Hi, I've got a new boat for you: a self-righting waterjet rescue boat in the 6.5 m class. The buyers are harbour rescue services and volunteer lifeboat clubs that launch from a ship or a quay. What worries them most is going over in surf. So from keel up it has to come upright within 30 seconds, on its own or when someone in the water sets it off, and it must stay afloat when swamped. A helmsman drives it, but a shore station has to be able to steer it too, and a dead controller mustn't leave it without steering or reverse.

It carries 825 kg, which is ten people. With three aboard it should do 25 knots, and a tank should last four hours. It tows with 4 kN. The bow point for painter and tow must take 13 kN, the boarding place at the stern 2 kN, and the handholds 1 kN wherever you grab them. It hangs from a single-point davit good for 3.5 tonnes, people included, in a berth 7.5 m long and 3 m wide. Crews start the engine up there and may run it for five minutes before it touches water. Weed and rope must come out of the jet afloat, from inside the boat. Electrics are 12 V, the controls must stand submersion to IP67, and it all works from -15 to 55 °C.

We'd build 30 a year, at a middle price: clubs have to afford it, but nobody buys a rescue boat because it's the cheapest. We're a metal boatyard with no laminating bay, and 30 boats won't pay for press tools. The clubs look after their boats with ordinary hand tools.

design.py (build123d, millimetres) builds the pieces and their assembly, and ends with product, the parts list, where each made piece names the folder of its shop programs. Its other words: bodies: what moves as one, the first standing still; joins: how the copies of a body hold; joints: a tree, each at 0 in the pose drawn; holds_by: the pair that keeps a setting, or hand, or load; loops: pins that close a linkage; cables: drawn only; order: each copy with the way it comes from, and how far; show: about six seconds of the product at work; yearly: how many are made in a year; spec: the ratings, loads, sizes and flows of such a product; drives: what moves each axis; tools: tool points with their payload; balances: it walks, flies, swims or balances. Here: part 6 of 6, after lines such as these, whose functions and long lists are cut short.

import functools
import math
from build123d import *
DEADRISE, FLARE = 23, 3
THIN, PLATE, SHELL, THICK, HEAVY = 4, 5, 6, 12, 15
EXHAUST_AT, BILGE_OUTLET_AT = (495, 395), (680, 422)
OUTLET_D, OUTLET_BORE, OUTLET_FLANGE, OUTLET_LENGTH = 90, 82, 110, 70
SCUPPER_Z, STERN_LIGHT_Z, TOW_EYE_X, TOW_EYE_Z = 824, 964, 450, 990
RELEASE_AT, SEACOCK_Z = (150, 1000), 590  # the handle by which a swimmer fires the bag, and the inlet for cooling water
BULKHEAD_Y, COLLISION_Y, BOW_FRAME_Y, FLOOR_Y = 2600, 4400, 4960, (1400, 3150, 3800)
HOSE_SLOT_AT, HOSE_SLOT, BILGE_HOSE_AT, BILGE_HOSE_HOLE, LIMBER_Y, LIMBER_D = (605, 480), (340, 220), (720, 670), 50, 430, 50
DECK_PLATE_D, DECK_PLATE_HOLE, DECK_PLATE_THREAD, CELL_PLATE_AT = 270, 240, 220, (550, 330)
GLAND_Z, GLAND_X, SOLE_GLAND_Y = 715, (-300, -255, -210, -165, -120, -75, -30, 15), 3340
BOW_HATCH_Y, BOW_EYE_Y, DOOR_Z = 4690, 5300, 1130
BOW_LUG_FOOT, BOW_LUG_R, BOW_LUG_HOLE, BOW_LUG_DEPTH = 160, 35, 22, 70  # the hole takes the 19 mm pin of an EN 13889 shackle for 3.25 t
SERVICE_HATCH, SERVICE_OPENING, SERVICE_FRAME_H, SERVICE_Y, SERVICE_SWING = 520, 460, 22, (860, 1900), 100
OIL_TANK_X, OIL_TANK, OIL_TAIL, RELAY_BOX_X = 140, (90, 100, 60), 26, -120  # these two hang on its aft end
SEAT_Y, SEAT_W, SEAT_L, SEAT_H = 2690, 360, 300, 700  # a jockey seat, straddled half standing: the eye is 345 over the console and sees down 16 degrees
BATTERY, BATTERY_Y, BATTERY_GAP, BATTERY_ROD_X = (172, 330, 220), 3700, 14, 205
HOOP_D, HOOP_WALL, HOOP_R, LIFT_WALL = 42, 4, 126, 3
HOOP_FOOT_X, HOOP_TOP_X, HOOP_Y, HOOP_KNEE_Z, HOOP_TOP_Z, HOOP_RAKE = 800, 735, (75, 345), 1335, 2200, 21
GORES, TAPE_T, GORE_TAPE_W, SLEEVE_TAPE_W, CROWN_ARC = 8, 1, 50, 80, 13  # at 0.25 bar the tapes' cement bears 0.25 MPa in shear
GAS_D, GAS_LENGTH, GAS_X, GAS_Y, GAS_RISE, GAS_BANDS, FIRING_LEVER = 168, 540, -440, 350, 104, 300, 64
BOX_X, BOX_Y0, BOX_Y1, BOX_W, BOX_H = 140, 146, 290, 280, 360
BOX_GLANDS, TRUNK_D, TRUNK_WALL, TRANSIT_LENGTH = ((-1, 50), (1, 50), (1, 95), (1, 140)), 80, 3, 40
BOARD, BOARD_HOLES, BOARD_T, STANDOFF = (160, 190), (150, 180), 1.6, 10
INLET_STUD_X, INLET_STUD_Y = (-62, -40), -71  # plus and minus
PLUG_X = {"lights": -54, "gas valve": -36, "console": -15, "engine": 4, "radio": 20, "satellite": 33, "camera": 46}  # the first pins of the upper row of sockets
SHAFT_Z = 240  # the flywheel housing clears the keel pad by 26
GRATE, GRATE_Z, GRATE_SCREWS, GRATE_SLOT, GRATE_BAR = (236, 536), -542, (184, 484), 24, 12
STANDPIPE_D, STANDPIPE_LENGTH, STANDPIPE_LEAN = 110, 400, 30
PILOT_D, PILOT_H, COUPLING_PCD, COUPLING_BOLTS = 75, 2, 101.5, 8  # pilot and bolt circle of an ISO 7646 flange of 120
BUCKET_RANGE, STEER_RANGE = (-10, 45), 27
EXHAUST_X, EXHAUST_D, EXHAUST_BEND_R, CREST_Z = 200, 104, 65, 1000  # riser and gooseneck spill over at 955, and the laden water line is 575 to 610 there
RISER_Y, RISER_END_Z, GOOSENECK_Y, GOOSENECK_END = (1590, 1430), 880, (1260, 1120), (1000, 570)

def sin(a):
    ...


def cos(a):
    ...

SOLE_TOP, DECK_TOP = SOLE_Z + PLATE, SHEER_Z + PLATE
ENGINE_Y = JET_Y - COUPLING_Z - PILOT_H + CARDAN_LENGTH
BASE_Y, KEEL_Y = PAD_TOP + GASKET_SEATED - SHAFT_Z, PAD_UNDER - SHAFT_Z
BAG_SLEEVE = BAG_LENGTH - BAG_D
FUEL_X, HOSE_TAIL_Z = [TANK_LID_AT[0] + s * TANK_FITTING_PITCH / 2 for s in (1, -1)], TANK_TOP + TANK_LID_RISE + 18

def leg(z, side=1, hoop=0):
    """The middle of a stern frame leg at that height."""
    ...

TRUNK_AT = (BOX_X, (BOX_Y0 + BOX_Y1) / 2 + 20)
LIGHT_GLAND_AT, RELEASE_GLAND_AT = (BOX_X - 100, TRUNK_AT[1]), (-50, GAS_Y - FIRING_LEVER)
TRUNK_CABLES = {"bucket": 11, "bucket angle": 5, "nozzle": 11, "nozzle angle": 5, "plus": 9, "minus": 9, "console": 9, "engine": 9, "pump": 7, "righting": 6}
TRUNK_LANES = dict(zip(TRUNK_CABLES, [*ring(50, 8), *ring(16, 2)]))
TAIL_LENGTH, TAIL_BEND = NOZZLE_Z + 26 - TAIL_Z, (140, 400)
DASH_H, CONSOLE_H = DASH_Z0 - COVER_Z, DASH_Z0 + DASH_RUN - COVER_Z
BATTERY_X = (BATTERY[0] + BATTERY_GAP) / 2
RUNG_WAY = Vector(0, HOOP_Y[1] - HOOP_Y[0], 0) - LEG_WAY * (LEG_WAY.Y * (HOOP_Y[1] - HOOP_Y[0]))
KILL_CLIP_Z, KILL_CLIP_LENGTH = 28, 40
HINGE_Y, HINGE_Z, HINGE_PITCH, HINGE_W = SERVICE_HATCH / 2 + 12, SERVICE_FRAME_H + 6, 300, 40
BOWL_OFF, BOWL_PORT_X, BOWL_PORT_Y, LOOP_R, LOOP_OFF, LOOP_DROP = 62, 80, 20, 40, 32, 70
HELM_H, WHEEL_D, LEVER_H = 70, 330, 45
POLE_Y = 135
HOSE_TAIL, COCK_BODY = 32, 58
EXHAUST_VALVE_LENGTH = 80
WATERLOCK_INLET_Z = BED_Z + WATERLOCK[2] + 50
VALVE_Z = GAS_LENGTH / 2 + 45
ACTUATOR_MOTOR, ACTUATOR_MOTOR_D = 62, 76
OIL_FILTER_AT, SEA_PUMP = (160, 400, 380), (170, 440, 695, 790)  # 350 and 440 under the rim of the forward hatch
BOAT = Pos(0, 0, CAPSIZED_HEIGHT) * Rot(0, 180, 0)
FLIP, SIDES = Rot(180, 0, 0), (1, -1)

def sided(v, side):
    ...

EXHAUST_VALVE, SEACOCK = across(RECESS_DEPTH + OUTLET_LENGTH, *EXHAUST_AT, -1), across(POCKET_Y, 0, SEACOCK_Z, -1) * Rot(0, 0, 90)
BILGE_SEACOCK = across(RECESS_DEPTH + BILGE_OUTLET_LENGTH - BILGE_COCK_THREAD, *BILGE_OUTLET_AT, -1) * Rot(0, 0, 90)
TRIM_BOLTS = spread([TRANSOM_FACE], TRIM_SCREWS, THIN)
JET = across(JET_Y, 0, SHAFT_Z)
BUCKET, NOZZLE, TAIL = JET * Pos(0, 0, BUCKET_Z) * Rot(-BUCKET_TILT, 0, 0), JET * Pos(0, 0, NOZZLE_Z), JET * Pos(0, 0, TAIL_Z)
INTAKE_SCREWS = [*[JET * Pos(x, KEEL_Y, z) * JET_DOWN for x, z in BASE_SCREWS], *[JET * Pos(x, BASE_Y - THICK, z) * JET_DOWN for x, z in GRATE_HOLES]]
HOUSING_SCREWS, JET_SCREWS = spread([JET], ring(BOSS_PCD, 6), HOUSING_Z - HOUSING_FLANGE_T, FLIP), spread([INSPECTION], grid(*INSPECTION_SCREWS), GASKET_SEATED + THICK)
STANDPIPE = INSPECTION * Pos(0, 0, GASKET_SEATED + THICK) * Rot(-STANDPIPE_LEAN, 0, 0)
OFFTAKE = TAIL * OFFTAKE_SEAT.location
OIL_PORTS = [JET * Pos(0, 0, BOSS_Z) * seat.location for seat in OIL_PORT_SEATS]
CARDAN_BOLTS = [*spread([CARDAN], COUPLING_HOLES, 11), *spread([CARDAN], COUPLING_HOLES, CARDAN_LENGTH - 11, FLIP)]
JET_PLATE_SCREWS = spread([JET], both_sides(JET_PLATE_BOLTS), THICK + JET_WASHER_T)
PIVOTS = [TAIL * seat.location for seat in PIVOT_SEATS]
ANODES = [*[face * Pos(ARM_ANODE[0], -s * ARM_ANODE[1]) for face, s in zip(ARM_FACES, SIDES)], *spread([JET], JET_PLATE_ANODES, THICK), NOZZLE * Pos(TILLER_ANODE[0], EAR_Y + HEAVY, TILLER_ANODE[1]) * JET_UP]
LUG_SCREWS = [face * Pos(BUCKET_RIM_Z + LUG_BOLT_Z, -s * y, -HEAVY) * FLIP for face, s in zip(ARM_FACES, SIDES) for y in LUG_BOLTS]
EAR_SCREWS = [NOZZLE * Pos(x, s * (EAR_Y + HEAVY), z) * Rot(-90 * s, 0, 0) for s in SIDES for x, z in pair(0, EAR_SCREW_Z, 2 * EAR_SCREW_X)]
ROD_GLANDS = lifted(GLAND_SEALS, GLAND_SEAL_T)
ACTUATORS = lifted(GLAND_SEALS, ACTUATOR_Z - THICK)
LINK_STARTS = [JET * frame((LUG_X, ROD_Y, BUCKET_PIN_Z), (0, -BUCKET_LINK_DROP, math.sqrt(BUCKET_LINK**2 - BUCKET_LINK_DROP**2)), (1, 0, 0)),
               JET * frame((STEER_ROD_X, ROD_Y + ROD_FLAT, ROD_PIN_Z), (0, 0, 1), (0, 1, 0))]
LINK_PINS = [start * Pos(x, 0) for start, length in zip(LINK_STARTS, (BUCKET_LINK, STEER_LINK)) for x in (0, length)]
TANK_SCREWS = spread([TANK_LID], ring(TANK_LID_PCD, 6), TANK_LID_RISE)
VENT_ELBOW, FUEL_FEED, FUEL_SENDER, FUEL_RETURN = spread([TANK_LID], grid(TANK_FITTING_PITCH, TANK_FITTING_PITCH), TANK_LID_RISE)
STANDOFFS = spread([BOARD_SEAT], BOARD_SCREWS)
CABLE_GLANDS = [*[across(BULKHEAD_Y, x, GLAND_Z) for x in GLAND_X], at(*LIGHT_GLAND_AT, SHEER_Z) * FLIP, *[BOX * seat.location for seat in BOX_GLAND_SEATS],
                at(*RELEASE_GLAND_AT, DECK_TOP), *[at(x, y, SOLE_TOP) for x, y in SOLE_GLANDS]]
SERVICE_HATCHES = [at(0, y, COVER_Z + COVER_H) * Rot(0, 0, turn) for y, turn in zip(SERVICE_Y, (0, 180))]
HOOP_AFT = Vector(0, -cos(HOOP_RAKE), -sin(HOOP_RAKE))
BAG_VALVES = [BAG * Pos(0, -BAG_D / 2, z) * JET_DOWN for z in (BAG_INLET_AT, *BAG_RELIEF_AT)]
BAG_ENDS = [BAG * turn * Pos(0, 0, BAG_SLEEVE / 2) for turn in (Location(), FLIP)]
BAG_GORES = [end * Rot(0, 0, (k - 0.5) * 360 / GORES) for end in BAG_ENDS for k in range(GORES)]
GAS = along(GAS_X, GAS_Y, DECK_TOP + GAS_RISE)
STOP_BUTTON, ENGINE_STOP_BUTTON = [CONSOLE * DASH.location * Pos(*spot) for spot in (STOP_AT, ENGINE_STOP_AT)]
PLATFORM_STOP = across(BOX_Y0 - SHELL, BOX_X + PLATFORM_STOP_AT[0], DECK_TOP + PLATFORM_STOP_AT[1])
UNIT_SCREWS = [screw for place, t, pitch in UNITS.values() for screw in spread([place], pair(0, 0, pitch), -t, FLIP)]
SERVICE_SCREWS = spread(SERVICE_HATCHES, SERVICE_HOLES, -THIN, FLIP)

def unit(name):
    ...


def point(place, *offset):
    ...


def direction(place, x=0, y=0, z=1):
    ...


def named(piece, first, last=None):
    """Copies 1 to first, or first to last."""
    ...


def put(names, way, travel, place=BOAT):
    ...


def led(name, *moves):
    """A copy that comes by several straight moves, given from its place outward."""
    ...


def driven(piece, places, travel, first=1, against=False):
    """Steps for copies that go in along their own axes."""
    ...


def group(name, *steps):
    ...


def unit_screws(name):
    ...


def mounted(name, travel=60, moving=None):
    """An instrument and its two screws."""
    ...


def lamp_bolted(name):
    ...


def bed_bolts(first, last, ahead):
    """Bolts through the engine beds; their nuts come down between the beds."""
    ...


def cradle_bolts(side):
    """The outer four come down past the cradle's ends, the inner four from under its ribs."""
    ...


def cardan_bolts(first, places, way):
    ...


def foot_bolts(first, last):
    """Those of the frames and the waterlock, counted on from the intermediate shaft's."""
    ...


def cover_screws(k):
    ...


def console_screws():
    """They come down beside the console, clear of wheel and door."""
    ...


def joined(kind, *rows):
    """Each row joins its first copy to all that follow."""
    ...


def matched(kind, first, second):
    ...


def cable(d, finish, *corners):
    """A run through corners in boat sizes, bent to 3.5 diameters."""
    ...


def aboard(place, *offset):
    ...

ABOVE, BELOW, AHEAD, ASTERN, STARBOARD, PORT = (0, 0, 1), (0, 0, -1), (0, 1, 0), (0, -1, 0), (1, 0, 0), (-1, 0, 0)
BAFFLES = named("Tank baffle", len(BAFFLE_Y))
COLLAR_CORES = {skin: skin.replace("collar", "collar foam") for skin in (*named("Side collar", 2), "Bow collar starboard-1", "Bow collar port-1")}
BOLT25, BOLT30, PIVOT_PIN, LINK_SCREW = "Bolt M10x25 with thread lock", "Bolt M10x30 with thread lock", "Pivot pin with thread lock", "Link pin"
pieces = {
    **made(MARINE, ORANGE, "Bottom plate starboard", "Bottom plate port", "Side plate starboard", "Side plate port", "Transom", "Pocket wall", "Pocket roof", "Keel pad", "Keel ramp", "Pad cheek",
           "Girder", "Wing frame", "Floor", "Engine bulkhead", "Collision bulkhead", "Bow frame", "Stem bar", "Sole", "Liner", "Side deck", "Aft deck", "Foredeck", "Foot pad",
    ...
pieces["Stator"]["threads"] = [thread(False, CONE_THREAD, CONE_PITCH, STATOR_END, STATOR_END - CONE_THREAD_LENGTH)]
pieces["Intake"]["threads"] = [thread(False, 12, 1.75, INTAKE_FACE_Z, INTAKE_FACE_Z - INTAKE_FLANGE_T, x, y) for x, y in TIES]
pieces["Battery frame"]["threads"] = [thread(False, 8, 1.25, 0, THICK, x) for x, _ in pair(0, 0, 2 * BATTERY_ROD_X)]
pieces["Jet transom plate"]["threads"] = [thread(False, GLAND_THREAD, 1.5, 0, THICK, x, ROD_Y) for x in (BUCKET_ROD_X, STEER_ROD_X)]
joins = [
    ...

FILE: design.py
    *joined("press", ("Seal housing-1", "Face seal seat-1", "Shaft seal-1"), ("Impeller shaft-1", "Face seal-1", *named("Bearing inner ring", 2)), ("Cable trunk-1", "Cable transit-1"),
            ("Bearing housing-1", *named("Bearing outer ring", 2), "Grease seal-1"), ("Impeller housing-1", "Wear ring-1"),
            ("Impeller housing-1", "Transom seal-1"),
            ("Stator-1", "Tail bearing outer ring-1", *named("Hub seal", 2)), ("Impeller shaft-1", "Tail bearing inner ring-1"), ("Bucket link-1", *named("Link bush", 2)), ("Steering link-1", *named("Link bush", 3, 4))),
    *matched("press", named("Pivot bush", 4), ["Bucket arm-1", "Bucket arm-2", "Tiller-1", "Nozzle ear-1"]),
    *matched("snap", [*named("Non-return flap", 2), "Tail bearing circlip-1"], [*named("Outlet", 2), "Stator-1"]),
    *joined("clamp", ("Gas cylinder-1", *named("Cylinder bracket", 2)), ("Outlet-1", "Exhaust valve-1"), ("Standpipe-1", "Cap switch-1")),

    *joined("tie", *[(strap, "Bag cradle-1") for strap in named("Bag strap", 2)], *[(lashing, "Lifebuoy-1", "Frame hoop-1") for lashing in named("Lashing", 2)]),
]

BOTTOM_OUT = [(s * sin(DEADRISE), 0.3, -cos(DEADRISE)) for s in SIDES]
LINK_NUT_WAYS = [[(-10, 0, 0)], [(-10, 0, 0)], [(-30, 0, 0)], [(0, 45, 0), (28, 0, 0)]]
LANES = len(GLAND_X)
order = [
    # The frame is welded first, then plated.
    {"put": ["Engine bulkhead-1"]}, put("Girder-1", STARBOARD, 100), put("Girder-2", PORT, 100), put(named("Floor", 3), ABOVE, 750),
    put(["Engine bed starboard-1", "Engine bed port-1", *named("Tank bearer", 2)], ABOVE, 600), put("Pocket roof-1", ABOVE, 150), put("Pocket wall-1", ABOVE, 800),
    put(named("Wing frame", 6), STARBOARD, 100), put(named("Wing frame", 7, 12), PORT, 100), put("Collision bulkhead-1", AHEAD, 100), put("Stem bar-1", AHEAD, 100), put("Bow frame-1", ABOVE, 500), put("Bow lug-1", ABOVE, 100),
    put(named("Stringer", 2), ASTERN, 4000), put("Keel pad-1", BELOW, 100), put("Pad cheek-1", STARBOARD, 300), put("Pad cheek-2", PORT, 300), put("Keel ramp-1", BELOW, 100),
    put("Bottom plate starboard-1", BOTTOM_OUT[0], 400), put("Bottom plate port-1", BOTTOM_OUT[1], 400), put("Side plate starboard-1", STARBOARD, 1000), put("Side plate port-1", PORT, 1000),
    group("transom", {"put": ["Transom-1"]}, put("Recess wall-1", AHEAD, 150), put("Recess floor-1", AHEAD, 150), put("Recess back-1", AHEAD, 50), put("Outlet-1", ASTERN, 220), put("Transom strake-1", ASTERN, 50)),
    put([*named("Chine rail", 2), *named("Outer spray rail", 2), *named("Inner spray rail", 2)], BELOW, 500),
    put(["Collar ledge-1", "Quarter guard-1"], STARBOARD, 100), put(["Collar ledge-2", "Quarter guard-2"], PORT, 100),
    group("tank", {"put": ["Tank shell-1"]}, put(BAFFLES, BELOW, 300), put("Tank base-1", BELOW, 50), put("Tank end-1", ASTERN, 100), put("Tank end-2", AHEAD, 100), put("Filler neck-1", ABOVE, 50),
          put("Tank ring-1", ABOVE, 50)),
    put("@tank", ABOVE, 900), put(named("Buoyancy foam", 10), ABOVE, 1100),
    put("Sole-1", ABOVE, 500), put(named("Liner", 2), ABOVE, 500), put("@transom", ASTERN, 300), put("Outlet-2", ASTERN, 120), put(named("Transom pad", 2), AHEAD, 100),
    put(["Cable trunk-1", "Engine hatch ring-1", "Console ring-1", "Battery frame-1", "Seat base-1", *named("Deck plate ring", 2), *named("Foot pad", 6, 9)], ABOVE, 500),
    put("Seat base-2", ABOVE, 500), put([*named("Seat end", 2), "Filler collar-1"], ABOVE, 500), put(named("Side deck", 2), ABOVE, 100),
    group("aft deck", {"put": ["Aft deck-1"]}, put(named("Deck pad", 2), BELOW, 50)), put("@aft deck", ABOVE, 100),
    group("foredeck", {"put": ["Foredeck-1"]}, put("Hatch ring-1", ABOVE, 50)), put("@foredeck", ABOVE, 100),
    put([*named("Foot pad", 4), *named("Grab rail pad", 4), "Control box starboard-1"], ABOVE, 100), put("Control box port-1", ABOVE, 400), put("Control box back-1", ABOVE, 400), put("Control box ring-1", AHEAD, 100), put("Foot pad-5", ABOVE, 400),
    put(named("Bag saddle", 2), ABOVE, 100), put(named("Saddle knee", 2), ABOVE, 300), put([*named("Cradle flange", 2), *named("Grab rail", 2)], ABOVE, 100),
    # The hull is painted and fitted out.
    led([*named("Cable gland", LANES), *named("Hose gland", 2)], (0, -200, 0), (0, 0, 700)), led("Bay drain valve-1", (0, -20, 0), (0, 0, 100), (0, -200, 0), (0, 0, 1200)),
    put([*named("Cable gland", LANES + 6, len(CABLE_GLANDS)), "Hose gland-3"], ABOVE, 40), led("Seacock-1", (0, 260, 0), (0, 0, 700)),
    put("Tank gasket-1", ABOVE, 300), put("Tank lid-1", ABOVE, 300), *driven("Tank screw with thread lock", TANK_SCREWS, 300), put([*named("Fuel pickup", 2), "Vent elbow-1", "Fuel sender-1"], ABOVE, 500),
    put(["Recess trim-1", "Bilge outlet-1", *named("Non-return flap", 2), *named("Test plug", 4), *named("Eye bolt with thread lock", 2)], ASTERN, 250), *driven("Trim screw with thread lock", TRIM_BOLTS, 30),
    led("Bilge seacock-1", (0, 150, 0), (CELL_PLATE_AT[0] - BILGE_OUTLET_AT[0], 0, 0), (0, 0, 450), (0, 400, 0), (0, 0, 500)),
    led("Exhaust valve-1", (0, 105, 0), (CELL_PLATE_AT[0] - EXHAUST_AT[0], 0, 0), (0, 0, 480), (0, 400, 0), (0, 0, 500)),
    put("Release handle-1", ASTERN, 60), led(unit_screws("Release handle-1"), (0, 60, 0), (160, 0, 0), (0, 500, 0), (0, 0, 600)),
    put(named("Towing post with thread lock", 2), ABOVE, 60),
    led(f"Cable gland-{LANES + 1}", (0, 0, -40), (0, 400, 0), (0, 0, 600)), *lamp_bolted("Stern light-1"),
    group("platform", {"put": ["Platform hoop-1"]}, put(named("Platform bar", 2), AHEAD, 100), put("Platform cross bar-1", AHEAD, 200), put(named("Platform flange", 2), AHEAD, 50)),
    # Intake, housings and bucket are built up on the bench; the shaft goes in from astern, and its bearings from the engine room.
    group("bearing housing", {"put": ["Bearing housing-1"]}, put("Bearing outer ring-1", ASTERN, 60), put("Bearing outer ring-2", AHEAD, 60), put("Grease nipple-1", ABOVE, 30)),
    group("seal housing", {"put": ["Seal housing-1"]}, put("Face seal seat-1", ASTERN, 40), put("Shaft seal-1", AHEAD, 40), put("Housing seal-1", ASTERN, 40), put("Oil hose tail-1", ABOVE, 30), put("Oil plug-1", BELOW, 30)),
    group("standpipe", {"put": ["Standpipe flange-1"]}, put("Standpipe-1", ABOVE, 50)),
    group("intake", {"put": ["Intake-1"]}, put("Inspection gasket-1", ABOVE, 50), put("@standpipe", ABOVE, 50), *driven("Jet screw with thread lock", JET_SCREWS, 40), put("Cap switch-1", (0, 0, 1), 100, STANDPIPE), put("Inspection cap-1", (0, 0, 1), 40, STANDPIPE)),
    led("Intake gasket-1", (0, 0, 70), (0, 186, 0), (0, 0, 1200)),
    led("@intake", (0, 0, 70), (0, 186, 0), (0, 0, 1200)), *driven("Intake screw with thread lock", INTAKE_SCREWS[:10], 50), put("Intake grate-1", BELOW, 60), *driven("Intake screw with thread lock", INTAKE_SCREWS[10:], 50, 11),
    group("shaft", {"put": ["Impeller shaft-1"]}, put("Tail bearing inner ring-1", ASTERN, 40)), put("@shaft", ASTERN, 1300), put("Face seal-1", AHEAD, 260), put("@seal housing", AHEAD, 230),
    put("Thrust ring-1", AHEAD, 200), put("Bearing inner ring-1", AHEAD, 200), put("@bearing housing", AHEAD, 200), *driven("Housing screw with thread lock", HOUSING_SCREWS, 150),
    put("Bearing spacer-1", AHEAD, 150), put("Bearing shim-1", AHEAD, 150), put("Bearing inner ring-2", AHEAD, 150), led("Key-2", (6, 0, 0), (0, 120, 0)), put("Grease seal-1", AHEAD, 150), put("Key-1", STARBOARD, 30), put("Coupling flange-1", AHEAD, 120), put("Coupling washer-1", AHEAD, 50),
    put("Coupling nut with thread lock-1", AHEAD, 50),
    group("pump housing", {"put": ["Impeller housing-1"]}, put("Wear ring-1", ASTERN, 160), put("Wear ring screw with thread lock-1", ABOVE, 30), put("Transom seal-1", AHEAD, 60)),
    put(["Flange seal-1", *named("Tie rod seal", 4), "Jet plate gasket-1"], ASTERN, 450),
    put("@pump housing", ASTERN, 450), put("Impeller-1", ASTERN, 400), put("Impeller nut with thread lock-1", ASTERN, 300),
    group("jet plate", {"put": ["Jet transom plate-1"]}, put("Cavitation plate-1", ASTERN, 50), put(named("Cavitation knee", 2), (0, -1, 1), 100)),
    put("@jet plate", ASTERN, 450), *driven("Jet plate washer", JET_PLATE_SCREWS, 50), *driven(BOLT30, JET_PLATE_SCREWS, 50, 13),
    put(named("Anode", 3, 4), ASTERN, 50), put(named("Anode screw with thread lock", 3, 4), ASTERN, 50), put(named("Tie rod with thread lock", 4), ASTERN, 450),
    group("stator", {"put": ["Stator-1"]}, *[put(name, AHEAD, 100) for name in ("Tail bearing outer ring-1", "Tail bearing circlip-1", *named("Hub seal", 2))], put("Tail cone-1", ASTERN, 50), put("Oil plug-2", ASTERN, 30)),
    put("@stator", ASTERN, 300),
    group("tailpipe", {"put": ["Steering nozzle-1"]}, put("Tiller-1", ABOVE, 50), put("Nozzle ear-1", BELOW, 50), *driven(BOLT30, EAR_SCREWS, 50, 9), put("Pivot bush-3", BELOW, 30), put("Pivot bush-4", ABOVE, 30),
          put("Tailpipe-1", AHEAD, 200), *driven("Pivot thrust washer", PIVOTS[2:], 30, 3),
          put(f"{PIVOT_PIN}-3", ABOVE, 60), put(f"{PIVOT_PIN}-4", BELOW, 60), put(["Anode-5", "Cooling offtake-1"], ABOVE, 40), put("Anode screw with thread lock-5", ABOVE, 40)),
    put("@tailpipe", ASTERN, 300), put(named("Lock nut M12", 2), ASTERN, 40), put(named("Lock nut M12", 3, 4), ASTERN, 40),
    *[step for k in (1, 2) for step in (group(f"gland {k}", {"put": [f"Rod gland-{k}"]}, {"put": named("Rod seal", 2 * k - 1, 2 * k), "in_place": "opened"}, put(f"Gland seal-{k}", AHEAD, 60)), led(f"@gland {k}", (0, -80, 0), (0, 0, 220), (0, -900, 0)))],
    led(named("Push rod", 2), (0, -320, 0), (0, 0, 220), (0, -900, 0)),
    group("bucket", {"put": ["Reverse bucket-1"]}, put(named("Bucket arm", 2), (0, 0, -1), 100, BUCKET), *driven(BOLT30, LUG_SCREWS, 50), *driven("Pivot bush", PIVOTS[:2], 30, 1, True),
          *driven("Anode", ANODES[:2], 40), *driven("Anode screw with thread lock", ANODES[:2], 40)),
    put("@bucket", ASTERN, 500), *driven("Pivot thrust washer", PIVOTS[:2], 30), *driven(PIVOT_PIN, PIVOTS[:2], 60),
    *[step for k, (name, out) in enumerate((("Bucket link", (130, 0, 0)), ("Steering link", (0, 0, 240)))) for step in (
        group(name, {"put": [f"{name}-1"]}, *driven("Link bush", LINK_PINS[2 * k:2 * k + 2], 20, 2 * k + 1, True)), led(f"@{name}", out, (0, -1200, 0)),
        *[led(f"Lock nut M10-{13 + pin}", *LINK_NUT_WAYS[pin], (0, 0, 250), (0, -1200, 0)) for pin in (2 * k, 2 * k + 1)],
        *[led(named(piece, 2 * k + 1, 2 * k + 2), out, (0, -1200, 0)) for piece in ("Link thrust washer", LINK_SCREW)])],
    *[led(named(piece, 2), (0, 250, 0), (0, 0, 1000)) for piece in ("Rod jam nut", "Rod ball joint with thread lock")],
    *[led([f"{unit}-1", f"{unit} rod-1"], (0, 180, 0), (0, 0, 1000)) for unit in ("Actuator", "Steering actuator")],
    put(["Bucket actuator bracket-1", "Steering actuator bracket-1"], AHEAD, 60), *bed_bolts(1, 4, 330),
    put(named("Actuator bolt", 2), ABOVE, 80), led(named("Lock nut M12", 5, 6), (0, 0, -25), (0, 220, 0), (0, 0, 1000)), *mounted("Bilge strum-1", 30),
    put("Intermediate shaft-1", AHEAD, 60), *cardan_bolts(1, CARDAN_BOLTS[:COUPLING_BOLTS], 1), put(named("Engine mount", 4), ABOVE, 100), *bed_bolts(5, 12, 0),
    led(["Engine-1", "Engine flywheel-1"], (0, PILOT_H + 0.3, 0), (0, 0, 1300)), put(named("Mount washer", 4), ABOVE, 50), put(named("Lock nut M16", 4), ABOVE, 50), *cardan_bolts(COUPLING_BOLTS + 1, CARDAN_BOLTS[COUPLING_BOLTS:], -1),
    led("Waterlock-1", (0, 0, 40), (0, -150, 0), (0, 0, 1000)), led(foot_bolts(37, 38), (0, 0, -30), (-263, 0, 0), (0, 0, 1000)),
    # Deck gear; cables and hoses are laid before the covers go on.
    put(["Filler cap-1", "Deck plate lid-1"], ABOVE, 500), led("Deck plate lid-2", (0, 0, 40), (0, 400, 0), (0, 0, 500)),
    put(named("Battery", 2), ABOVE, 500), put(named("Battery rod with thread lock", 2), ABOVE, 300), put("Battery clamp-1", ABOVE, 250), put(named("Lock nut M8", 2), ABOVE, 50),
    group("console", {"put": ["Console flange-1"]}, put("Console dash-1", ABOVE, 50), put("Console side-1", STARBOARD, 100), put("Console side-2", PORT, 100), put("Console front-1", AHEAD, 100), put("Hatch ring-2", AHEAD, 100),
          *mounted("Kill cord switch-1"), *mounted("Backup panel-1"),
          *mounted("Display-1"), *mounted("Lever base-1", 60, "Control lever-1"), *mounted("Helm-1", 60, "Helm wheel-1"), *mounted("Compass-1"), *mounted("Battery switch-1"), *mounted("Fuse box-1"),
          *mounted("Battery vent-1"), *mounted("Battery vent-2"), *mounted("Tank vent-1"), put("Emergency stop button-1", (0, 0, 1), 80, STOP_BUTTON), put("Stop button nut-1", (0, 0, -1), 60, STOP_BUTTON),
          put("Engine stop button-1", (0, 0, 1), 80, ENGINE_STOP_BUTTON), put("Engine stop nut-1", (0, 0, -1), 60, ENGINE_STOP_BUTTON)),
    put(["Console gasket-1", "Engine hatch gasket-1", "Hatch gasket-1"], ABOVE, 500), put("@console", ABOVE, 500),
    *console_screws(),
    put("Hatch lid-1", ABOVE, 50), *cover_screws(0), put("Hatch gasket-2", AHEAD, 100), put("Hatch lid-2", AHEAD, 100), *cover_screws(1), put("Seat cushion-1", ABOVE, 100),
    group("engine cover", {"put": ["Engine cover flange-1"]}, put("Engine cover-1", ABOVE, 50), put("Engine cover end-1", ASTERN, 100), put("Engine cover front-1", AHEAD, 100), *mounted("Air vent-1"), *mounted("Air vent-2"),
          *[put([f"Service hatch frame-{k}", f"Service hatch lid-{k}"], ABOVE, 50) for k in (1, 2)], *driven("Unit screw with nylon patch", SERVICE_SCREWS, 30, len(UNIT_SCREWS) + 1),
          *mounted("Strainer-1"), *mounted("Vented loop-1"), *mounted("Fuel filter-1"), *mounted("Bilge pump-1"), *mounted("Seal oil tank-1"), *mounted("Backup relay box-1")),
    put("@engine cover", ABOVE, 500), *cover_screws(2),
    group("lifting frame", {"put": ["Lifting head-1"]}, put(named("Lifting leg", 4), BELOW, 50), put(named("Foot plate", 6, 9), BELOW, 50), put("Release hook-1", ABOVE, 50), put(named("Hook bolt with thread lock", 4), BELOW, 50)),
    put("@lifting frame", ABOVE, 600), *[led(foot_bolts(21, 36)[k::2], (0, 0, 30), (0, s * 90, 0), (0, 0, 1500)) for k, s in enumerate(SIDES)],
    led("Cable transit-1", (0, 0, 130), (0, 300, 0)), *driven("Cable gland", CABLE_GLANDS[LANES + 1:LANES + 5], 40, LANES + 2), put("Radio aerial-1", ABOVE, 50), led(unit_screws("Radio aerial-1"), (0, 0, -90), (60, 0, 0), (0, 300, 0)),
    put("Emergency stop button-2", ASTERN, 80), led("Stop button nut-2", (0, 60, 0), (-70, 0, 0), (0, 300, 0)),
    *driven("Standoff with thread lock", STANDOFFS, 200), put("Control board-1", AHEAD, 200), *driven("Board screw with thread lock", STANDOFFS, 200),
    *[led(f"Control box {part}-1", (0, 20, 0), (0, 0, 500)) for part in ("gasket", "lid")], *cover_screws(4),
    group("gas set", {"put": ["Gas cylinder-1", "Firing lever-1"]}, put(named("Cylinder bracket", 2), PORT, 500)), led("@gas set", (0, 0, 20), (0, 700, 0), (0, 0, 500)),
    led(unit_screws("Cylinder bracket-1") + unit_screws("Cylinder bracket-2"), (0, 0, -30), (0, 220, 0), (0, 0, 600)),
    group("stern frame", {"put": ["Frame hoop-1"]}, put("Frame rung-1", RUNG_WAY, 100), put("Frame rung-2", sided(RUNG_WAY, -1), 100), put("Frame hoop-2", -HOOP_AFT, 100),
          put("Frame brace starboard-1", PORT, 60), put("Frame brace port-1", (1, 0, 1), 60), put("Brace post-1", BELOW, 100), put("Brace post cap-1", ABOVE, 50), put(named("Foot plate", 5), BELOW, 50), put("Light plate-1", ABOVE, 50),
          put("Camera bracket-1", HOOP_AFT, 50), *mounted("Camera-1"), *lamp_bolted("Navigation light-1"), *mounted("Satellite aerial-1")),
    put("@stern frame", (0, -1, 1), 600),
    *[led(foot_bolts(1 + 4 * k, 4 + 4 * k), (0, 0, 30), out) for k, out in enumerate([(300, 0, 0), (-300, 0, 0)] * 2)],
    *[led(foot_bolts(17 + 2 * k, 18 + 2 * k), (0, 0, 30), (s * 250, 0, 0), (0, -400, 0)) for k, s in enumerate(SIDES)],
    put("@platform", ASTERN, 100), put(named("Platform bolt with thread lock", 8), ASTERN, 50),
    *[step for (skin, core), way in zip(COLLAR_CORES.items(), (STARBOARD, PORT, (1, 1, 0), (-1, 1, 0)))
      for step in (group(f"filled {skin}", {"put": [skin]}, {"put": [core], "in_place": "poured"}), put(f"@filled {skin}", way, 300))],
    group("valise", {"put": ["Bag valise-1"]}, put("Valise fastener-1", AHEAD, 50)), group("flap", {"put": ["Bag cover-1"]}, put("Valise fastener-2", HOOP_AFT, 50)),
    group("bag", {"put": ["Bag sleeve-1"]}, put("Sleeve tape-1", STARBOARD, BAG_SLEEVE), put(["Bag valve-1", *named("Relief valve", 2)], BELOW, 50),
          *[put(name, STARBOARD if k < GORES else PORT, 100) for k, name in enumerate(named("Bag end", 2 * GORES))], *driven("Gore tape", BAG_GORES, 100), *driven("Crown patch", BAG_ENDS, 50),
          put("@flap", HOOP_AFT, 100), put("@valise", AHEAD, 100)),
    group("cradle", {"put": ["Bag cradle-1"]}, put(named("Cradle rib", 2), BELOW, 50), put(named("Cradle cheek", 2), BELOW, 150), put(named("Cradle flange", 3, 4), BELOW, 50)),
    put("@cradle", ABOVE, 900), *[step for s in SIDES for step in cradle_bolts(s)],
    put("@bag", ABOVE, 700), led("Bonding strip-1", (0, -5, -9), (0, 0, -115), (0, 500, 0)), led("Bonding strip-2", (0, 5, -9), (0, 300, 0)),
    {"put": named("Bag strap", 2), "in_place": "tied"}, put("Lifebuoy-1", PORT, 600), {"put": named("Lashing", 2), "in_place": "tied"},
]

# Supply rails
#   12 V start: two 100 Ah batteries and the 90 A alternator, through the battery switch and 50 mm2 cables to the 1.3 kW starter; the return runs from the engine block to both minus poles.
#   12 V control, 65 A at the most: from the switch through a 70 A fuse in the fuse box and two cables of 16 mm2 to ring lugs on the board's two M5 studs (85 A), where each branch has a fuse of its own:
#     bucket motor 30 A and nozzle motor 30 A, each behind its own relay; bilge pump 7.5 A (it takes 4); helm, lever, display and fuel sender 3 A (0.9); lights, radio, satellite receiver and camera 5 A (1.2);
#     stop loop 1.1 A. The loop runs through both emergency stop buttons and the kill cord switch in series and feeds both relay coils and the engine's run line, so any of them, or a capsize, stops engine, bucket and nozzle.
#   12 V backup, 30 A: from the switch through a fuse of its own and 2 x 6 mm2 to the backup relay box; its 3 A control feed runs through the second poles of both emergency stop buttons and the kill cord switch to the backup panel, and crosses the board only as copper.
#     The panel's key throws both actuators over from the board to the jog stick, one at a time, and works the engine's run, start and backup throttle inputs by wire, with no board and no bus.
#   Engine stop line: a dry loop from the engine's shutdown input through the relay box, the cap switch and the engine stop button on the dash. Open, it keeps the engine from cranking and running; bucket and nozzle stay live.
#     At the shore station's command the board opens the engine's run line alone, to the same effect.
#   12 V safe, 5 A: gas solenoid 2 A and the 3.3 V, 0.5 A logic supply. It has a fused cable of its own from a battery, ahead of the switch; the logic also takes the control rail, through 2 A and a diode.
# Drives and sensors
#   Bucket and nozzle actuators, 200 W at the rod for 28 A: one 30 A bridge each, which limits the current, by a cable of 2 x 4 mm2, and a thin one of three cores for the potentiometer.
#     The motor cables pass the backup relay box. The load brakes need no supply; an actuator whose motor has failed is cranked by hand through the aft hatch.
#   Engine: speed demand and its encoder's speed on the CAN bus, with the run line in the same cable.     Gas valve: a low-side switch, and its potentiometer, in one cable; a pull cable from the transom fires it without power.
#   Helm, lever, display and fuel sender: 12 V and the engine's CAN bus.     Radio receiver, satellite receiver and camera: 12 V and a CAN bus of their own.     Attitude sensor: on the board.
LOOM_Z, BOARD_Y, BOARD_Z = 735, BOX_Y0 + STANDOFF + BOARD_T + 10, DECK_TOP + BOX_H / 2 + 30
POLE_Z, STARTER = SOLE_TOP + BATTERY[2] + 18, (-185, ENGINE_Y + 340, SHAFT_Z + 40)
FUSES, SWITCH = aboard(unit("Fuse box-1")), aboard(unit("Battery switch-1"))
RELAY_FOOT = aboard(unit("Backup relay box-1"), 0, -60, 28)
BLACK_CABLE, RED_CABLE = "black rubber", "red rubber"
PLUG_ROW, OVER_ENGINE_Z, WATER_HOSE, FUEL_HOSE = BOARD[1] / 2 - 12, 755, 30, 19


def socket(x, y):
    """The last two corners of a lead to the plug at x, y of the board."""
    return [(BOX_X - x, BOARD_Y + 60, BOARD_Z + y), (BOX_X - x, BOARD_Y, BOARD_Z + y)]


def up_the_trunk(name):
    """From the engine room aft over the jet pocket, and up through that cable's hole in the transit."""
    dx, dy = TRUNK_LANES[name]
    lane_x, lane_y = TRUNK_AT[0] + dx, TRUNK_AT[1] + dy
    return [(lane_x, 400, LOOM_Z - 15 - dy), (lane_x, lane_y, LOOM_Z - 15 - dy), (lane_x, lane_y, DECK_TOP + 30)]


def to_board(name, x, y, *corners):
    """A cable through these corners and the trunk to the plug at x, y of the board."""
    return cable(TRUNK_CABLES[name], BLACK_CABLE, *corners, *up_the_trunk(name), (BOX_X - x, BOARD_Y + 90, BOARD_Z + y - 40 * (y > 0)), *socket(x, y)[1:])


def to_inlet(name, x, *corners):
    """A supply cable to its ring lug on the board; the transit clamps it just below."""
    stud = Vector(BOX_X - x, BOARD_Y - 3, BOARD_Z + INLET_STUD_Y)
    return cable(TRUNK_CABLES[name], RED_CABLE if name == "plus" else BLACK_CABLE, *corners, *up_the_trunk(name), stud - Vector(0, 0, 60), stud)


def through_bulkhead(x):
    """From the console through a gland in the sole, over the tank and through a gland in the bulkhead."""
    return [(x, SOLE_GLAND_Y, SOLE_TOP + 120), (x, SOLE_GLAND_Y, GLAND_Z), (x, BULKHEAD_Y - 150, GLAND_Z)]


def along_the_engine(lane):
    """From the console by that lane of glands, then aft along the port side of the engine and past the standpipe."""
    side = GLAND_X[0] + 12 * (lane + 2)
    return [*through_bulkhead(GLAND_X[lane]), (side, BULKHEAD_Y - 350, OVER_ENGINE_Z), (side, 1100, OVER_ENGINE_Z), (side + 60, RELAY_FOOT.Y, OVER_ENGINE_Z)]


def from_fuse_box(lane, x):
    start = FUSE_FOOT + Vector(x, 0, 0)
    return [start, start - Vector(0, 0, 70), *along_the_engine(lane)]


def under_relay_box(x, drop):
    """Two corners of a lead that leaves the foot of the backup relay box."""
    return [RELAY_FOOT + Vector(x, 0, 0), RELAY_FOOT + Vector(x, 0, -drop)]


def to_relay_box(d, *corners):
    """A cable through these corners, and from the last straight up into the box."""
    return cable(d, BLACK_CABLE, *corners, (*corners[-1][:2], RELAY_FOOT.Z))


def bowl_port(name, side, beyond=0):
    return aboard(unit(name), side * (BOWL_PORT_X + beyond), BOWL_PORT_Y, BOWL_OFF)


def behind(place, depth=70):
    """Two corners of a lead that leaves an instrument through its panel."""
    return [aboard(place), aboard(place, 0, 0, -depth)]


def leg_lane(k):
    """Cables lie on the leg between its rung and its brace."""
    return Vector(-13 - 7 * k, 38 - 4 * k, 0)


def down_the_frame(k, x, y):
    """From the starboard aft leg along the deck into the box."""
    z = DECK_TOP + BOX_GLANDS[k][1]
    return [leg(HOOP_KNEE_Z + 90) + leg_lane(k), (HOOP_FOOT_X - 140, TRUNK_AT[1], z + 60), (BOX_X + BOX_W / 2 + 110, TRUNK_AT[1], z), (BOX_X + BOX_W / 2 - 50, TRUNK_AT[1], z), *socket(x, y)]


def along_the_top(k, name):
    clear = leg_lane(k) + Vector(0, 0, -HOOP_D / 2 - 6)
    return [*behind(unit(name), 75), leg(HOOP_TOP_Z) + clear + Vector(-110, 30, 0), leg(HOOP_TOP_Z - 110) + clear]


def actuator_lead(k, ahead=110):
    top = aboard(ACTUATORS[k], 0, ACTUATOR_MOTOR + ACTUATOR_MOTOR_D / 2, ahead)
    return [top, (top.X, top.Y, LOOM_Z - 140)]


FUSE_TOP, FUSE_FOOT = FUSES + Vector(0, 28, 60), FUSES + Vector(0, 28, -60)
GAS_OUTLET, SOLENOID, BAG_INLET = aboard(GAS, 46, 0, VALVE_Z), aboard(GAS, -20, -55, VALVE_Z), aboard(BAG_VALVES[0], 0, 0, 30)
STRAINER_BEND = bowl_port("Strainer-1", 1, 140)
LOOP_OUT, LOOP_IN = (aboard(unit("Vented loop-1"), s * LOOP_R, -LOOP_DROP, LOOP_OFF) for s in SIDES)
PUMP_IN, PUMP_OUT = (bowl_port("Bilge pump-1", -s, 108) for s in SIDES)
OIL_OUTLET, OIL_INLET = aboard(unit("Seal oil tank-1"), 0, -OIL_TANK[1] / 2 - OIL_TAIL, OIL_TANK[2] / 2), aboard(OIL_PORTS[0], 0, 0, OIL_TAIL)
SEA_PUMP_INLET, KILL_CLIP = Vector(SEA_PUMP[0], ENGINE_Y + SEA_PUMP[3], SHAFT_Z + SEA_PUMP[1]), aboard(unit("Kill cord switch-1"), 0, -KILL_CLIP_LENGTH, KILL_CLIP_Z)
STRUM_TAIL, OFFTAKE_TAIL, LEVER_EYE = aboard(unit("Bilge strum-1"), -75, 20, 50), aboard(OFFTAKE, 0, 0, 10 + HOSE_TAIL), aboard(GAS, -FIRING_LEVER, 31, VALVE_Z + 8)
cables = [  # lugs, plugs and the ties that hold each run every 300 mm are left out
    *[cable(13, RED_CABLE, (s * BATTERY_X, BATTERY_Y - POLE_Y, POLE_Z), (s * BATTERY_X, BATTERY_Y - POLE_Y, SWITCH.Z + 8 * s), SWITCH + Vector(0, 90, 8 * s), SWITCH + Vector(0, 0, 8 * s)) for s in SIDES],
    cable(13, BLACK_CABLE, (BATTERY_X, BATTERY_Y + POLE_Y, POLE_Z), (BATTERY_X, BATTERY_Y + POLE_Y, POLE_Z + 70), (-BATTERY_X, BATTERY_Y + POLE_Y, POLE_Z + 70), (-BATTERY_X, BATTERY_Y + POLE_Y, POLE_Z)),
    cable(13, BLACK_CABLE, (-BATTERY_X, BATTERY_Y + POLE_Y, POLE_Z), (-40, BATTERY_Y, POLE_Z + 50), (GLAND_X[3], SOLE_GLAND_Y, POLE_Z + 50), *through_bulkhead(GLAND_X[3]),
          (-95, ENGINE_Y + 880, 400), (-95, ENGINE_Y + 770, 400)),
    cable(13, RED_CABLE, SWITCH + Vector(-10, 0, -6), SWITCH + Vector(-10, 110, -6), (GLAND_X[1], SOLE_GLAND_Y + 20, POLE_Z + 20), *through_bulkhead(GLAND_X[1]), (-300, ENGINE_Y + 800, 540),
          (-300, ENGINE_Y + 560, 420), (-215, ENGINE_Y + 500, STARTER[2]), (STARTER[0], STARTER[1] + 70, STARTER[2]), STARTER),
    cable(8, RED_CABLE, SWITCH + Vector(10, 0, 0), SWITCH + Vector(10, 60, 0), FUSE_TOP + Vector(60, 30, 70), FUSE_TOP + Vector(60, 0, 0)),
    cable(8, BLACK_CABLE, (-BATTERY_X, BATTERY_Y + POLE_Y, POLE_Z), (-200, BATTERY_Y, POLE_Z + 70), FUSE_FOOT + Vector(-70, 20, -60), FUSE_FOOT + Vector(-70, 0, 0)),
    cable(5, RED_CABLE, (-BATTERY_X, BATTERY_Y - POLE_Y, POLE_Z), (-60, BATTERY_Y - 250, POLE_Z + 40), FUSE_FOOT + Vector(70, 10, -60), FUSE_FOOT + Vector(70, 0, 0)),
    to_inlet("plus", INLET_STUD_X[0], *from_fuse_box(0, -45)),
    to_inlet("minus", INLET_STUD_X[1], *from_fuse_box(2, -15)),
    to_board("console", PLUG_X["console"], PLUG_ROW, *from_fuse_box(4, 15)),
    to_board("righting", -17, 21, *from_fuse_box(5, 45)),
    cable(6, BLACK_CABLE, aboard(FUEL_SENDER, 0, 0, 22), aboard(FUEL_SENDER, 0, 0, 70), (FUEL_X[1], SOLE_GLAND_Y, GLAND_Z - 30), (FUEL_X[1], SOLE_GLAND_Y, FUSES.Z), FUSES + Vector(140, 28, 0), FUSES + Vector(85, 28, 0)),
    *[cable(6, BLACK_CABLE, *behind(unit(name)), FUSE_TOP + Vector(x, 0, 70), FUSE_TOP + Vector(x, 0, 0)) for name, x in (("Helm-1", -65), ("Display-1", -40), ("Compass-1", -15), ("Lever base-1", 10))],
    cable(6, BLACK_CABLE, aboard(STOP_BUTTON, 0, 0, -47), aboard(STOP_BUTTON, 0, 0, -110), FUSE_TOP + Vector(35, 0, 70), FUSE_TOP + Vector(35, 0, 0)),
    cable(6, BLACK_CABLE, aboard(ENGINE_STOP_BUTTON, 0, 0, -47), aboard(ENGINE_STOP_BUTTON, 0, 0, -100), FUSE_TOP + Vector(-2, 0, 70), FUSE_TOP + Vector(-2, 0, 0)),
    cable(5, BLACK_CABLE, aboard(PLATFORM_STOP, 0, 0, -47), aboard(PLATFORM_STOP, 0, 0, -88), *socket(-72, 30)),
    cable(5, BLACK_CABLE, *[aboard(STANDPIPE, -70, y, STANDPIPE_LENGTH - 50) for y in (-15, -60)], *under_relay_box(8, 110)[::-1]),  # from the cap switch
    cable(6, BLACK_CABLE, aboard(STOP_BUTTON, 0, -6, -47), aboard(STOP_BUTTON, 0, -6, -90), *behind(unit("Kill cord switch-1") * Pos(0, 4), 90)[::-1]),
    cable(6, BLACK_CABLE, *behind(unit("Kill cord switch-1") * Pos(0, -4)), FUSE_TOP + Vector(47, 0, 70), FUSE_TOP + Vector(47, 0, 0)),
    cable(4, RED_CABLE, KILL_CLIP, KILL_CLIP + Vector(0, -150, -150), (SEAT_W / 4, SEAT_Y + SEAT_L / 2 + 10, SOLE_TOP + SEAT_H + 30)),  # the kill cord, which the helmsman clips to his leg
    cable(6, BLACK_CABLE, *behind(unit("Backup panel-1") * Pos(5, 0)), FUSE_TOP + Vector(-75, 0, 70), FUSE_TOP + Vector(-75, 0, 0)),
    to_relay_box(11, *from_fuse_box(6, 30)),
    to_relay_box(9, *behind(unit("Backup panel-1") * Pos(-4, 0)), *along_the_engine(7)),
    cable(7, BLACK_CABLE, *under_relay_box(-60, 110), (-170, ENGINE_Y + 500, RELAY_FOOT.Z - 110), (-170, ENGINE_Y + 500, SHAFT_Z + 465)),
    *[cable(11, BLACK_CABLE, *actuator_lead(k), (aboard(ACTUATORS[k]).X, RELAY_FOOT.Y + 50, LOOM_Z), *under_relay_box(x, 70)[::-1]) for k, x in enumerate((80, -40))],
    to_board("engine", PLUG_X["engine"], PLUG_ROW, (-155, ENGINE_Y + 560, SHAFT_Z + 465), (-155, ENGINE_Y + 560, OVER_ENGINE_Z), (-155, RELAY_FOOT.Y, OVER_ENGINE_Z - 15)),
    *[lead for k, (name, x, y) in enumerate((("bucket", 14, 69), ("nozzle", 52, 53))) for lead in (
        to_board(name, x, -16, *under_relay_box(55 - 25 * k, 160)), to_board(f"{name} angle", 71, y, *actuator_lead(k, 160), (aboard(ACTUATORS[k]).X, RELAY_FOOT.Y - 40, LOOM_Z - 30)))],
    to_board("pump", -62, PLUG_ROW + 2, *[aboard(unit("Bilge pump-1"), 0, y, BOWL_OFF) for y in (-130, -225)], (-190, RELAY_FOOT.Y - 40, LOOM_Z)),
    cable(6, BLACK_CABLE, aboard(unit("Stern light-1")), (0, 120, STERN_LIGHT_Z), (*LIGHT_GLAND_AT, STERN_LIGHT_Z + 60), (*LIGHT_GLAND_AT, DECK_TOP + 120), *socket(PLUG_X["lights"], PLUG_ROW)),
    cable(6, BLACK_CABLE, *behind(unit("Radio aerial-1"), 50), *socket(PLUG_X["radio"], PLUG_ROW)),
    cable(7, BLACK_CABLE, SOLENOID, (SOLENOID.X, TRUNK_AT[1], DECK_TOP + BOX_GLANDS[0][1]), (BOX_X - BOX_W / 2 + 70, TRUNK_AT[1], DECK_TOP + BOX_GLANDS[0][1]), *socket(PLUG_X["gas valve"], PLUG_ROW)),
    cable(6, BLACK_CABLE, *behind(unit("Camera-1"), 50), *down_the_frame(1, PLUG_X["camera"], PLUG_ROW)),
    cable(6, BLACK_CABLE, *along_the_top(2, "Navigation light-1"), *down_the_frame(2, PLUG_X["lights"] + 6, PLUG_ROW)),
    cable(6, BLACK_CABLE, *along_the_top(3, "Satellite aerial-1"), *down_the_frame(3, PLUG_X["satellite"], PLUG_ROW)),
    cable(6, BLACK_CABLE, *behind(unit("Release handle-1"), 110), (*RELEASE_GLAND_AT, RELEASE_AT[1] + 60), (*RELEASE_GLAND_AT, LEVER_EYE.Z), LEVER_EYE),  # the pull cable
    # Hoses for righting gas, fuel (ISO 7840 A1: feed, return and vent), air to the batteries, cooling water, seal oil, wet exhaust and bilge water; their clips, two at each end, are left out
    cable(14, BLACK_CABLE, GAS_OUTLET, GAS_OUTLET + Vector(0, 90, 0), (BAG_INLET.X, BAG_INLET.Y, GAS_OUTLET.Z + 70), BAG_INLET),
    cable(FUEL_HOSE, BLACK_CABLE, aboard(FUEL_FEED, 0, -36, 18), (FUEL_X[0], bowl_port("Fuel filter-1", 1).Y, HOSE_TAIL_Z), bowl_port("Fuel filter-1", 1, FUEL_X[0] - BOWL_PORT_X), bowl_port("Fuel filter-1", 1)),
    cable(FUEL_HOSE, BLACK_CABLE, bowl_port("Fuel filter-1", -1), bowl_port("Fuel filter-1", -1, 110), (-30, ENGINE_Y + 880, HOSE_TAIL_Z), (-30, ENGINE_Y + 790, HOSE_TAIL_Z)),
    cable(FUEL_HOSE, BLACK_CABLE, aboard(FUEL_RETURN, 0, -36, 18), (FUEL_X[1], BULKHEAD_Y - 100, HOSE_TAIL_Z), (50, ENGINE_Y + 860, HOSE_TAIL_Z), (50, ENGINE_Y + 790, HOSE_TAIL_Z)),
    cable(FUEL_HOSE, BLACK_CABLE, aboard(VENT_ELBOW, 0, 36, 18), (FUEL_X[0], SOLE_GLAND_Y, HOSE_TAIL_Z), (FUEL_X[0], SOLE_GLAND_Y, POLE_Z + 150), *behind(unit("Tank vent-1"), 150)[::-1]),
    cable(WATER_HOSE, BLACK_CABLE, *behind(unit("Battery vent-1"), CONSOLE_H - 60)),
    cable(WATER_HOSE, BLACK_CABLE, OFFTAKE_TAIL, (0, OFFTAKE_TAIL.Y, SEACOCK_Z), aboard(SEACOCK, 0, 0, -THICK - HOSE_TAIL)),
    cable(WATER_HOSE, BLACK_CABLE, aboard(SEACOCK, 0, 0, COCK_BODY + HOSE_TAIL), (0, STRAINER_BEND.Y - 30, SEACOCK_Z), (STRAINER_BEND.X, STRAINER_BEND.Y - 30, SEACOCK_Z), STRAINER_BEND, bowl_port("Strainer-1", 1)),
    cable(WATER_HOSE, BLACK_CABLE, bowl_port("Strainer-1", -1), bowl_port("Strainer-1", -1, 50), (310, 1100, 900), (310, SEA_PUMP_INLET.Y + 120, 900), SEA_PUMP_INLET + Vector(0, 120, 0), SEA_PUMP_INLET),
    cable(14, BLACK_CABLE, OIL_OUTLET, OIL_OUTLET - Vector(0, 0, 80), (90, 800, 520), OIL_INLET + Vector(0, 0, 110), OIL_INLET),
    cable(OUTLET_D + 10, BLACK_CABLE, (EXHAUST_X, RISER_Y[1], RISER_END_Z), (EXHAUST_X, RISER_Y[1], WATERLOCK_INLET_Z)),

    cable(OUTLET_D + 10, BLACK_CABLE, (EXHAUST_X, *GOOSENECK_END), (EXHAUST_X, 880, GOOSENECK_END[1]), (EXHAUST_AT[0], 400, EXHAUST_AT[1]), aboard(EXHAUST_VALVE, 0, 0, EXHAUST_VALVE_LENGTH)),
    cable(WATER_HOSE, BLACK_CABLE, STRUM_TAIL, STRUM_TAIL - Vector(125, 0, 0), (-200, STRUM_TAIL.Y, 520), (PUMP_IN.X, PUMP_IN.Y, 520), PUMP_IN, bowl_port("Bilge pump-1", -1)),
    cable(WATER_HOSE, BLACK_CABLE, bowl_port("Bilge pump-1", 1), PUMP_OUT, (LOOP_IN.X, PUMP_OUT.Y, LOOP_IN.Z - 125), LOOP_IN - Vector(0, 0, 125), LOOP_IN),
    cable(WATER_HOSE, BLACK_CABLE, LOOP_OUT, (LOOP_OUT.X, LOOP_OUT.Y, BILGE_HOSE_AT[1]), (LOOP_OUT.X, 880, BILGE_HOSE_AT[1]), (90, 880, BILGE_HOSE_AT[1]), (250, *BILGE_HOSE_AT), (BILGE_OUTLET_AT[0], *BILGE_HOSE_AT),
          (BILGE_OUTLET_AT[0], 400, BILGE_OUTLET_AT[1]), aboard(BILGE_SEACOCK, 0, 0, COCK_BODY + HOSE_TAIL)),
]

product = {
    "name": "Self-righting waterjet rescue boat",
    "yearly": 30,
    "pieces": pieces,
    "bodies": {
        "hull": ["Engine bulkhead-1"],
        "impeller": ["Impeller shaft-1", "Impeller-1", *named("Key", 2), "Impeller nut with thread lock-1", "Face seal-1", "Thrust ring-1", "Bearing spacer-1", "Bearing shim-1", *named("Bearing inner ring", 2), "Coupling flange-1", "Coupling washer-1",
                     "Coupling nut with thread lock-1", "Tail bearing inner ring-1", "Intermediate shaft-1", *named(BOLT25, len(CARDAN_BOLTS)), "Engine flywheel-1"],
        "bucket": ["Reverse bucket-1", *named("Bucket arm", 2), *named(BOLT30, 8), *named("Pivot bush", 2), *named("Pivot thrust washer", 2), *named("Anode", 2), *named("Anode screw with thread lock", 2), f"{LINK_SCREW}-2", "Lock nut M10-14"],
        "nozzle": ["Steering nozzle-1", "Tiller-1", "Nozzle ear-1", *named(BOLT30, 9, 12), *named("Pivot bush", 3, 4), *named("Pivot thrust washer", 3, 4), f"{LINK_SCREW}-4", "Lock nut M10-16", "Anode-5", "Anode screw with thread lock-5"],
        "bucket link": ["Bucket link-1", *named("Link bush", 2), *named("Link thrust washer", 2)],
        "steering link": ["Steering link-1", *named("Link bush", 3, 4), *named("Link thrust washer", 3, 4)],
        "bucket rod": ["Push rod-1", f"{LINK_SCREW}-1", "Lock nut M10-13", "Rod jam nut-1", "Rod ball joint with thread lock-1", "Actuator rod-1"],
        "steering rod": ["Push rod-2", f"{LINK_SCREW}-3", "Lock nut M10-15", "Rod jam nut-2", "Rod ball joint with thread lock-2", "Steering actuator rod-1"],
        "wheel": ["Helm wheel-1"],
        "lever": ["Control lever-1"],
        "firing lever": ["Firing lever-1"],
        "jet hatch": ["Service hatch lid-1"],
        "engine hatch": ["Service hatch lid-2"],
    },
    "joins": joins,
    "joints": [
        {"name": "impeller", "type": "hinge", "on": "hull", "moves": "impeller", "at": point(JET), "axis": direction(JET)},
        {"name": "bucket", "type": "hinge", "on": "hull", "moves": "bucket", "at": point(BUCKET), "axis": direction(JET, -1, 0, 0), "range": list(BUCKET_RANGE)},
        {"name": "nozzle", "type": "hinge", "on": "hull", "moves": "nozzle", "at": point(NOZZLE), "axis": direction(JET, 0, 1, 0), "range": [-STEER_RANGE, STEER_RANGE]},
        *[joint for k, (name, body) in enumerate((("bucket", "bucket"), ("steering", "nozzle"))) for joint in (
            {"name": f"{name} link", "type": "hinge", "on": body, "moves": f"{name} link", "at": point(LINK_PINS[2 * k + 1]), "axis": direction(LINK_STARTS[k])},
            {"name": f"{name} rod", "type": "slide", "on": "hull", "moves": f"{name} rod", "at": point(ROD_GLANDS[k]), "axis": direction(JET)})],
        {"name": "helm", "type": "hinge", "on": "hull", "moves": "wheel", "at": point(unit("Helm-1")), "axis": direction(unit("Helm-1")), "holds_by": ["Helm wheel-1", "Helm-1"]},
        {"name": "lever", "type": "hinge", "on": "hull", "moves": "lever", "at": point(unit("Lever base-1"), 0, 0, LEVER_H), "axis": direction(BOAT, *PORT), "range": [-55, 55], "holds_by": ["Control lever-1", "Lever base-1"]},
        {"name": "gas valve", "type": "hinge", "on": "hull", "moves": "firing lever", "at": point(GAS, 0, 0, VALVE_Z), "axis": direction(BOAT), "range": [0, 60]},
        *[{"name": name, "type": "hinge", "on": "hull", "moves": name, "at": point(place, 0, HINGE_Y, HINGE_Z), "axis": direction(place, -1, 0, 0), "range": [0, SERVICE_SWING],
           "holds_by": [f"Service hatch lid-{k + 1}", f"Service hatch frame-{k + 1}"]} for k, (name, place) in enumerate(zip(("jet hatch", "engine hatch"), SERVICE_HATCHES))],
    ],
    "loops": [{"between": [f"{name} link", f"{name} rod"], "at": point(LINK_PINS[2 * k]), "axis": direction(LINK_STARTS[k])} for k, name in enumerate(("bucket", "steering"))],
    "drives": [  # bucket and nozzle: 5 kN through rod and link, rated at the ends of the stroke and at peak in its middle, where the jet asks up to 560 N m of the bucket
        {"joint": "impeller", "by": ["Engine-1", "Engine flywheel-1"], "rated": 253, "peak": 300, "speed": 24000},
        {"joint": "bucket", "by": ["Actuator-1", "Actuator rod-1"], "rated": 575, "peak": 650, "speed": 18, "brake": True},
        {"joint": "nozzle", "by": ["Steering actuator-1", "Steering actuator rod-1"], "rated": 530, "peak": 600, "speed": 19, "brake": True},
        {"joint": "gas valve", "by": ["Gas cylinder-1", "Firing lever-1"], "rated": 9, "peak": 9, "speed": 200},  # the solenoid trips a spring, which turns it once; it is cocked by hand
    ],
    "tools": [{"on": "Sole-1", "at": point(BOAT, 0, BULKHEAD_Y, SOLE_TOP), "payload_kg": 825}],
    "balances": True,
    "cables": cables,
    "order": order,
    "show": [
        {"move": {"gas valve": 60}, "seconds": 0.4},
        {"move": {"bucket": 45, "lever": 50, "nozzle": 27, "helm": 270, "impeller": 1440}, "seconds": 2.6},
        {"move": {"nozzle": -27, "helm": -270, "impeller": 3240}, "seconds": 2.9},
        {"move": {"nozzle": 0, "helm": 0, "bucket": 18, "lever": 0, "impeller": 3960}, "seconds": 1.6},
    ],
    "spec": {"grams": 1790000, "volts": 12, "ip": 67, "use": "vehicle, outdoor, wet", "celsius": [-15, 55],
             "loads": [{"joint": "impeller", "newton_metres": 300}, {"on": "Towing post with thread lock-1", "newtons": 4000, "way": direction(BOAT, *ASTERN)},
                       {"on": "Bag cradle-1", "newtons": 10000, "way": direction(BOAT, *BELOW)}, {"on": "Platform hoop-1", "newtons": 2000, "way": direction(BOAT, *BELOW)},
                       {"on": "Grab rail-1", "newtons": 1000, "way": direction(BOAT, *STARBOARD)},
                       {"on": "Bow lug-1", "newtons": 13000, "way": direction(BOAT, *AHEAD), "at": point(BOAT, 0, BOW_EYE_Y + BOW_LUG_HOLE / 2, DECK_TOP + BOW_LUG_R)}],
             "flows": [{"of": "sea water", "bar": 2.7, "in": point(JET, 0, BASE_Y + 15, GRATE_Z + 100), "out": point(TAIL, 0, 0, TAIL_LENGTH - 15), "bore": 20}]},
}
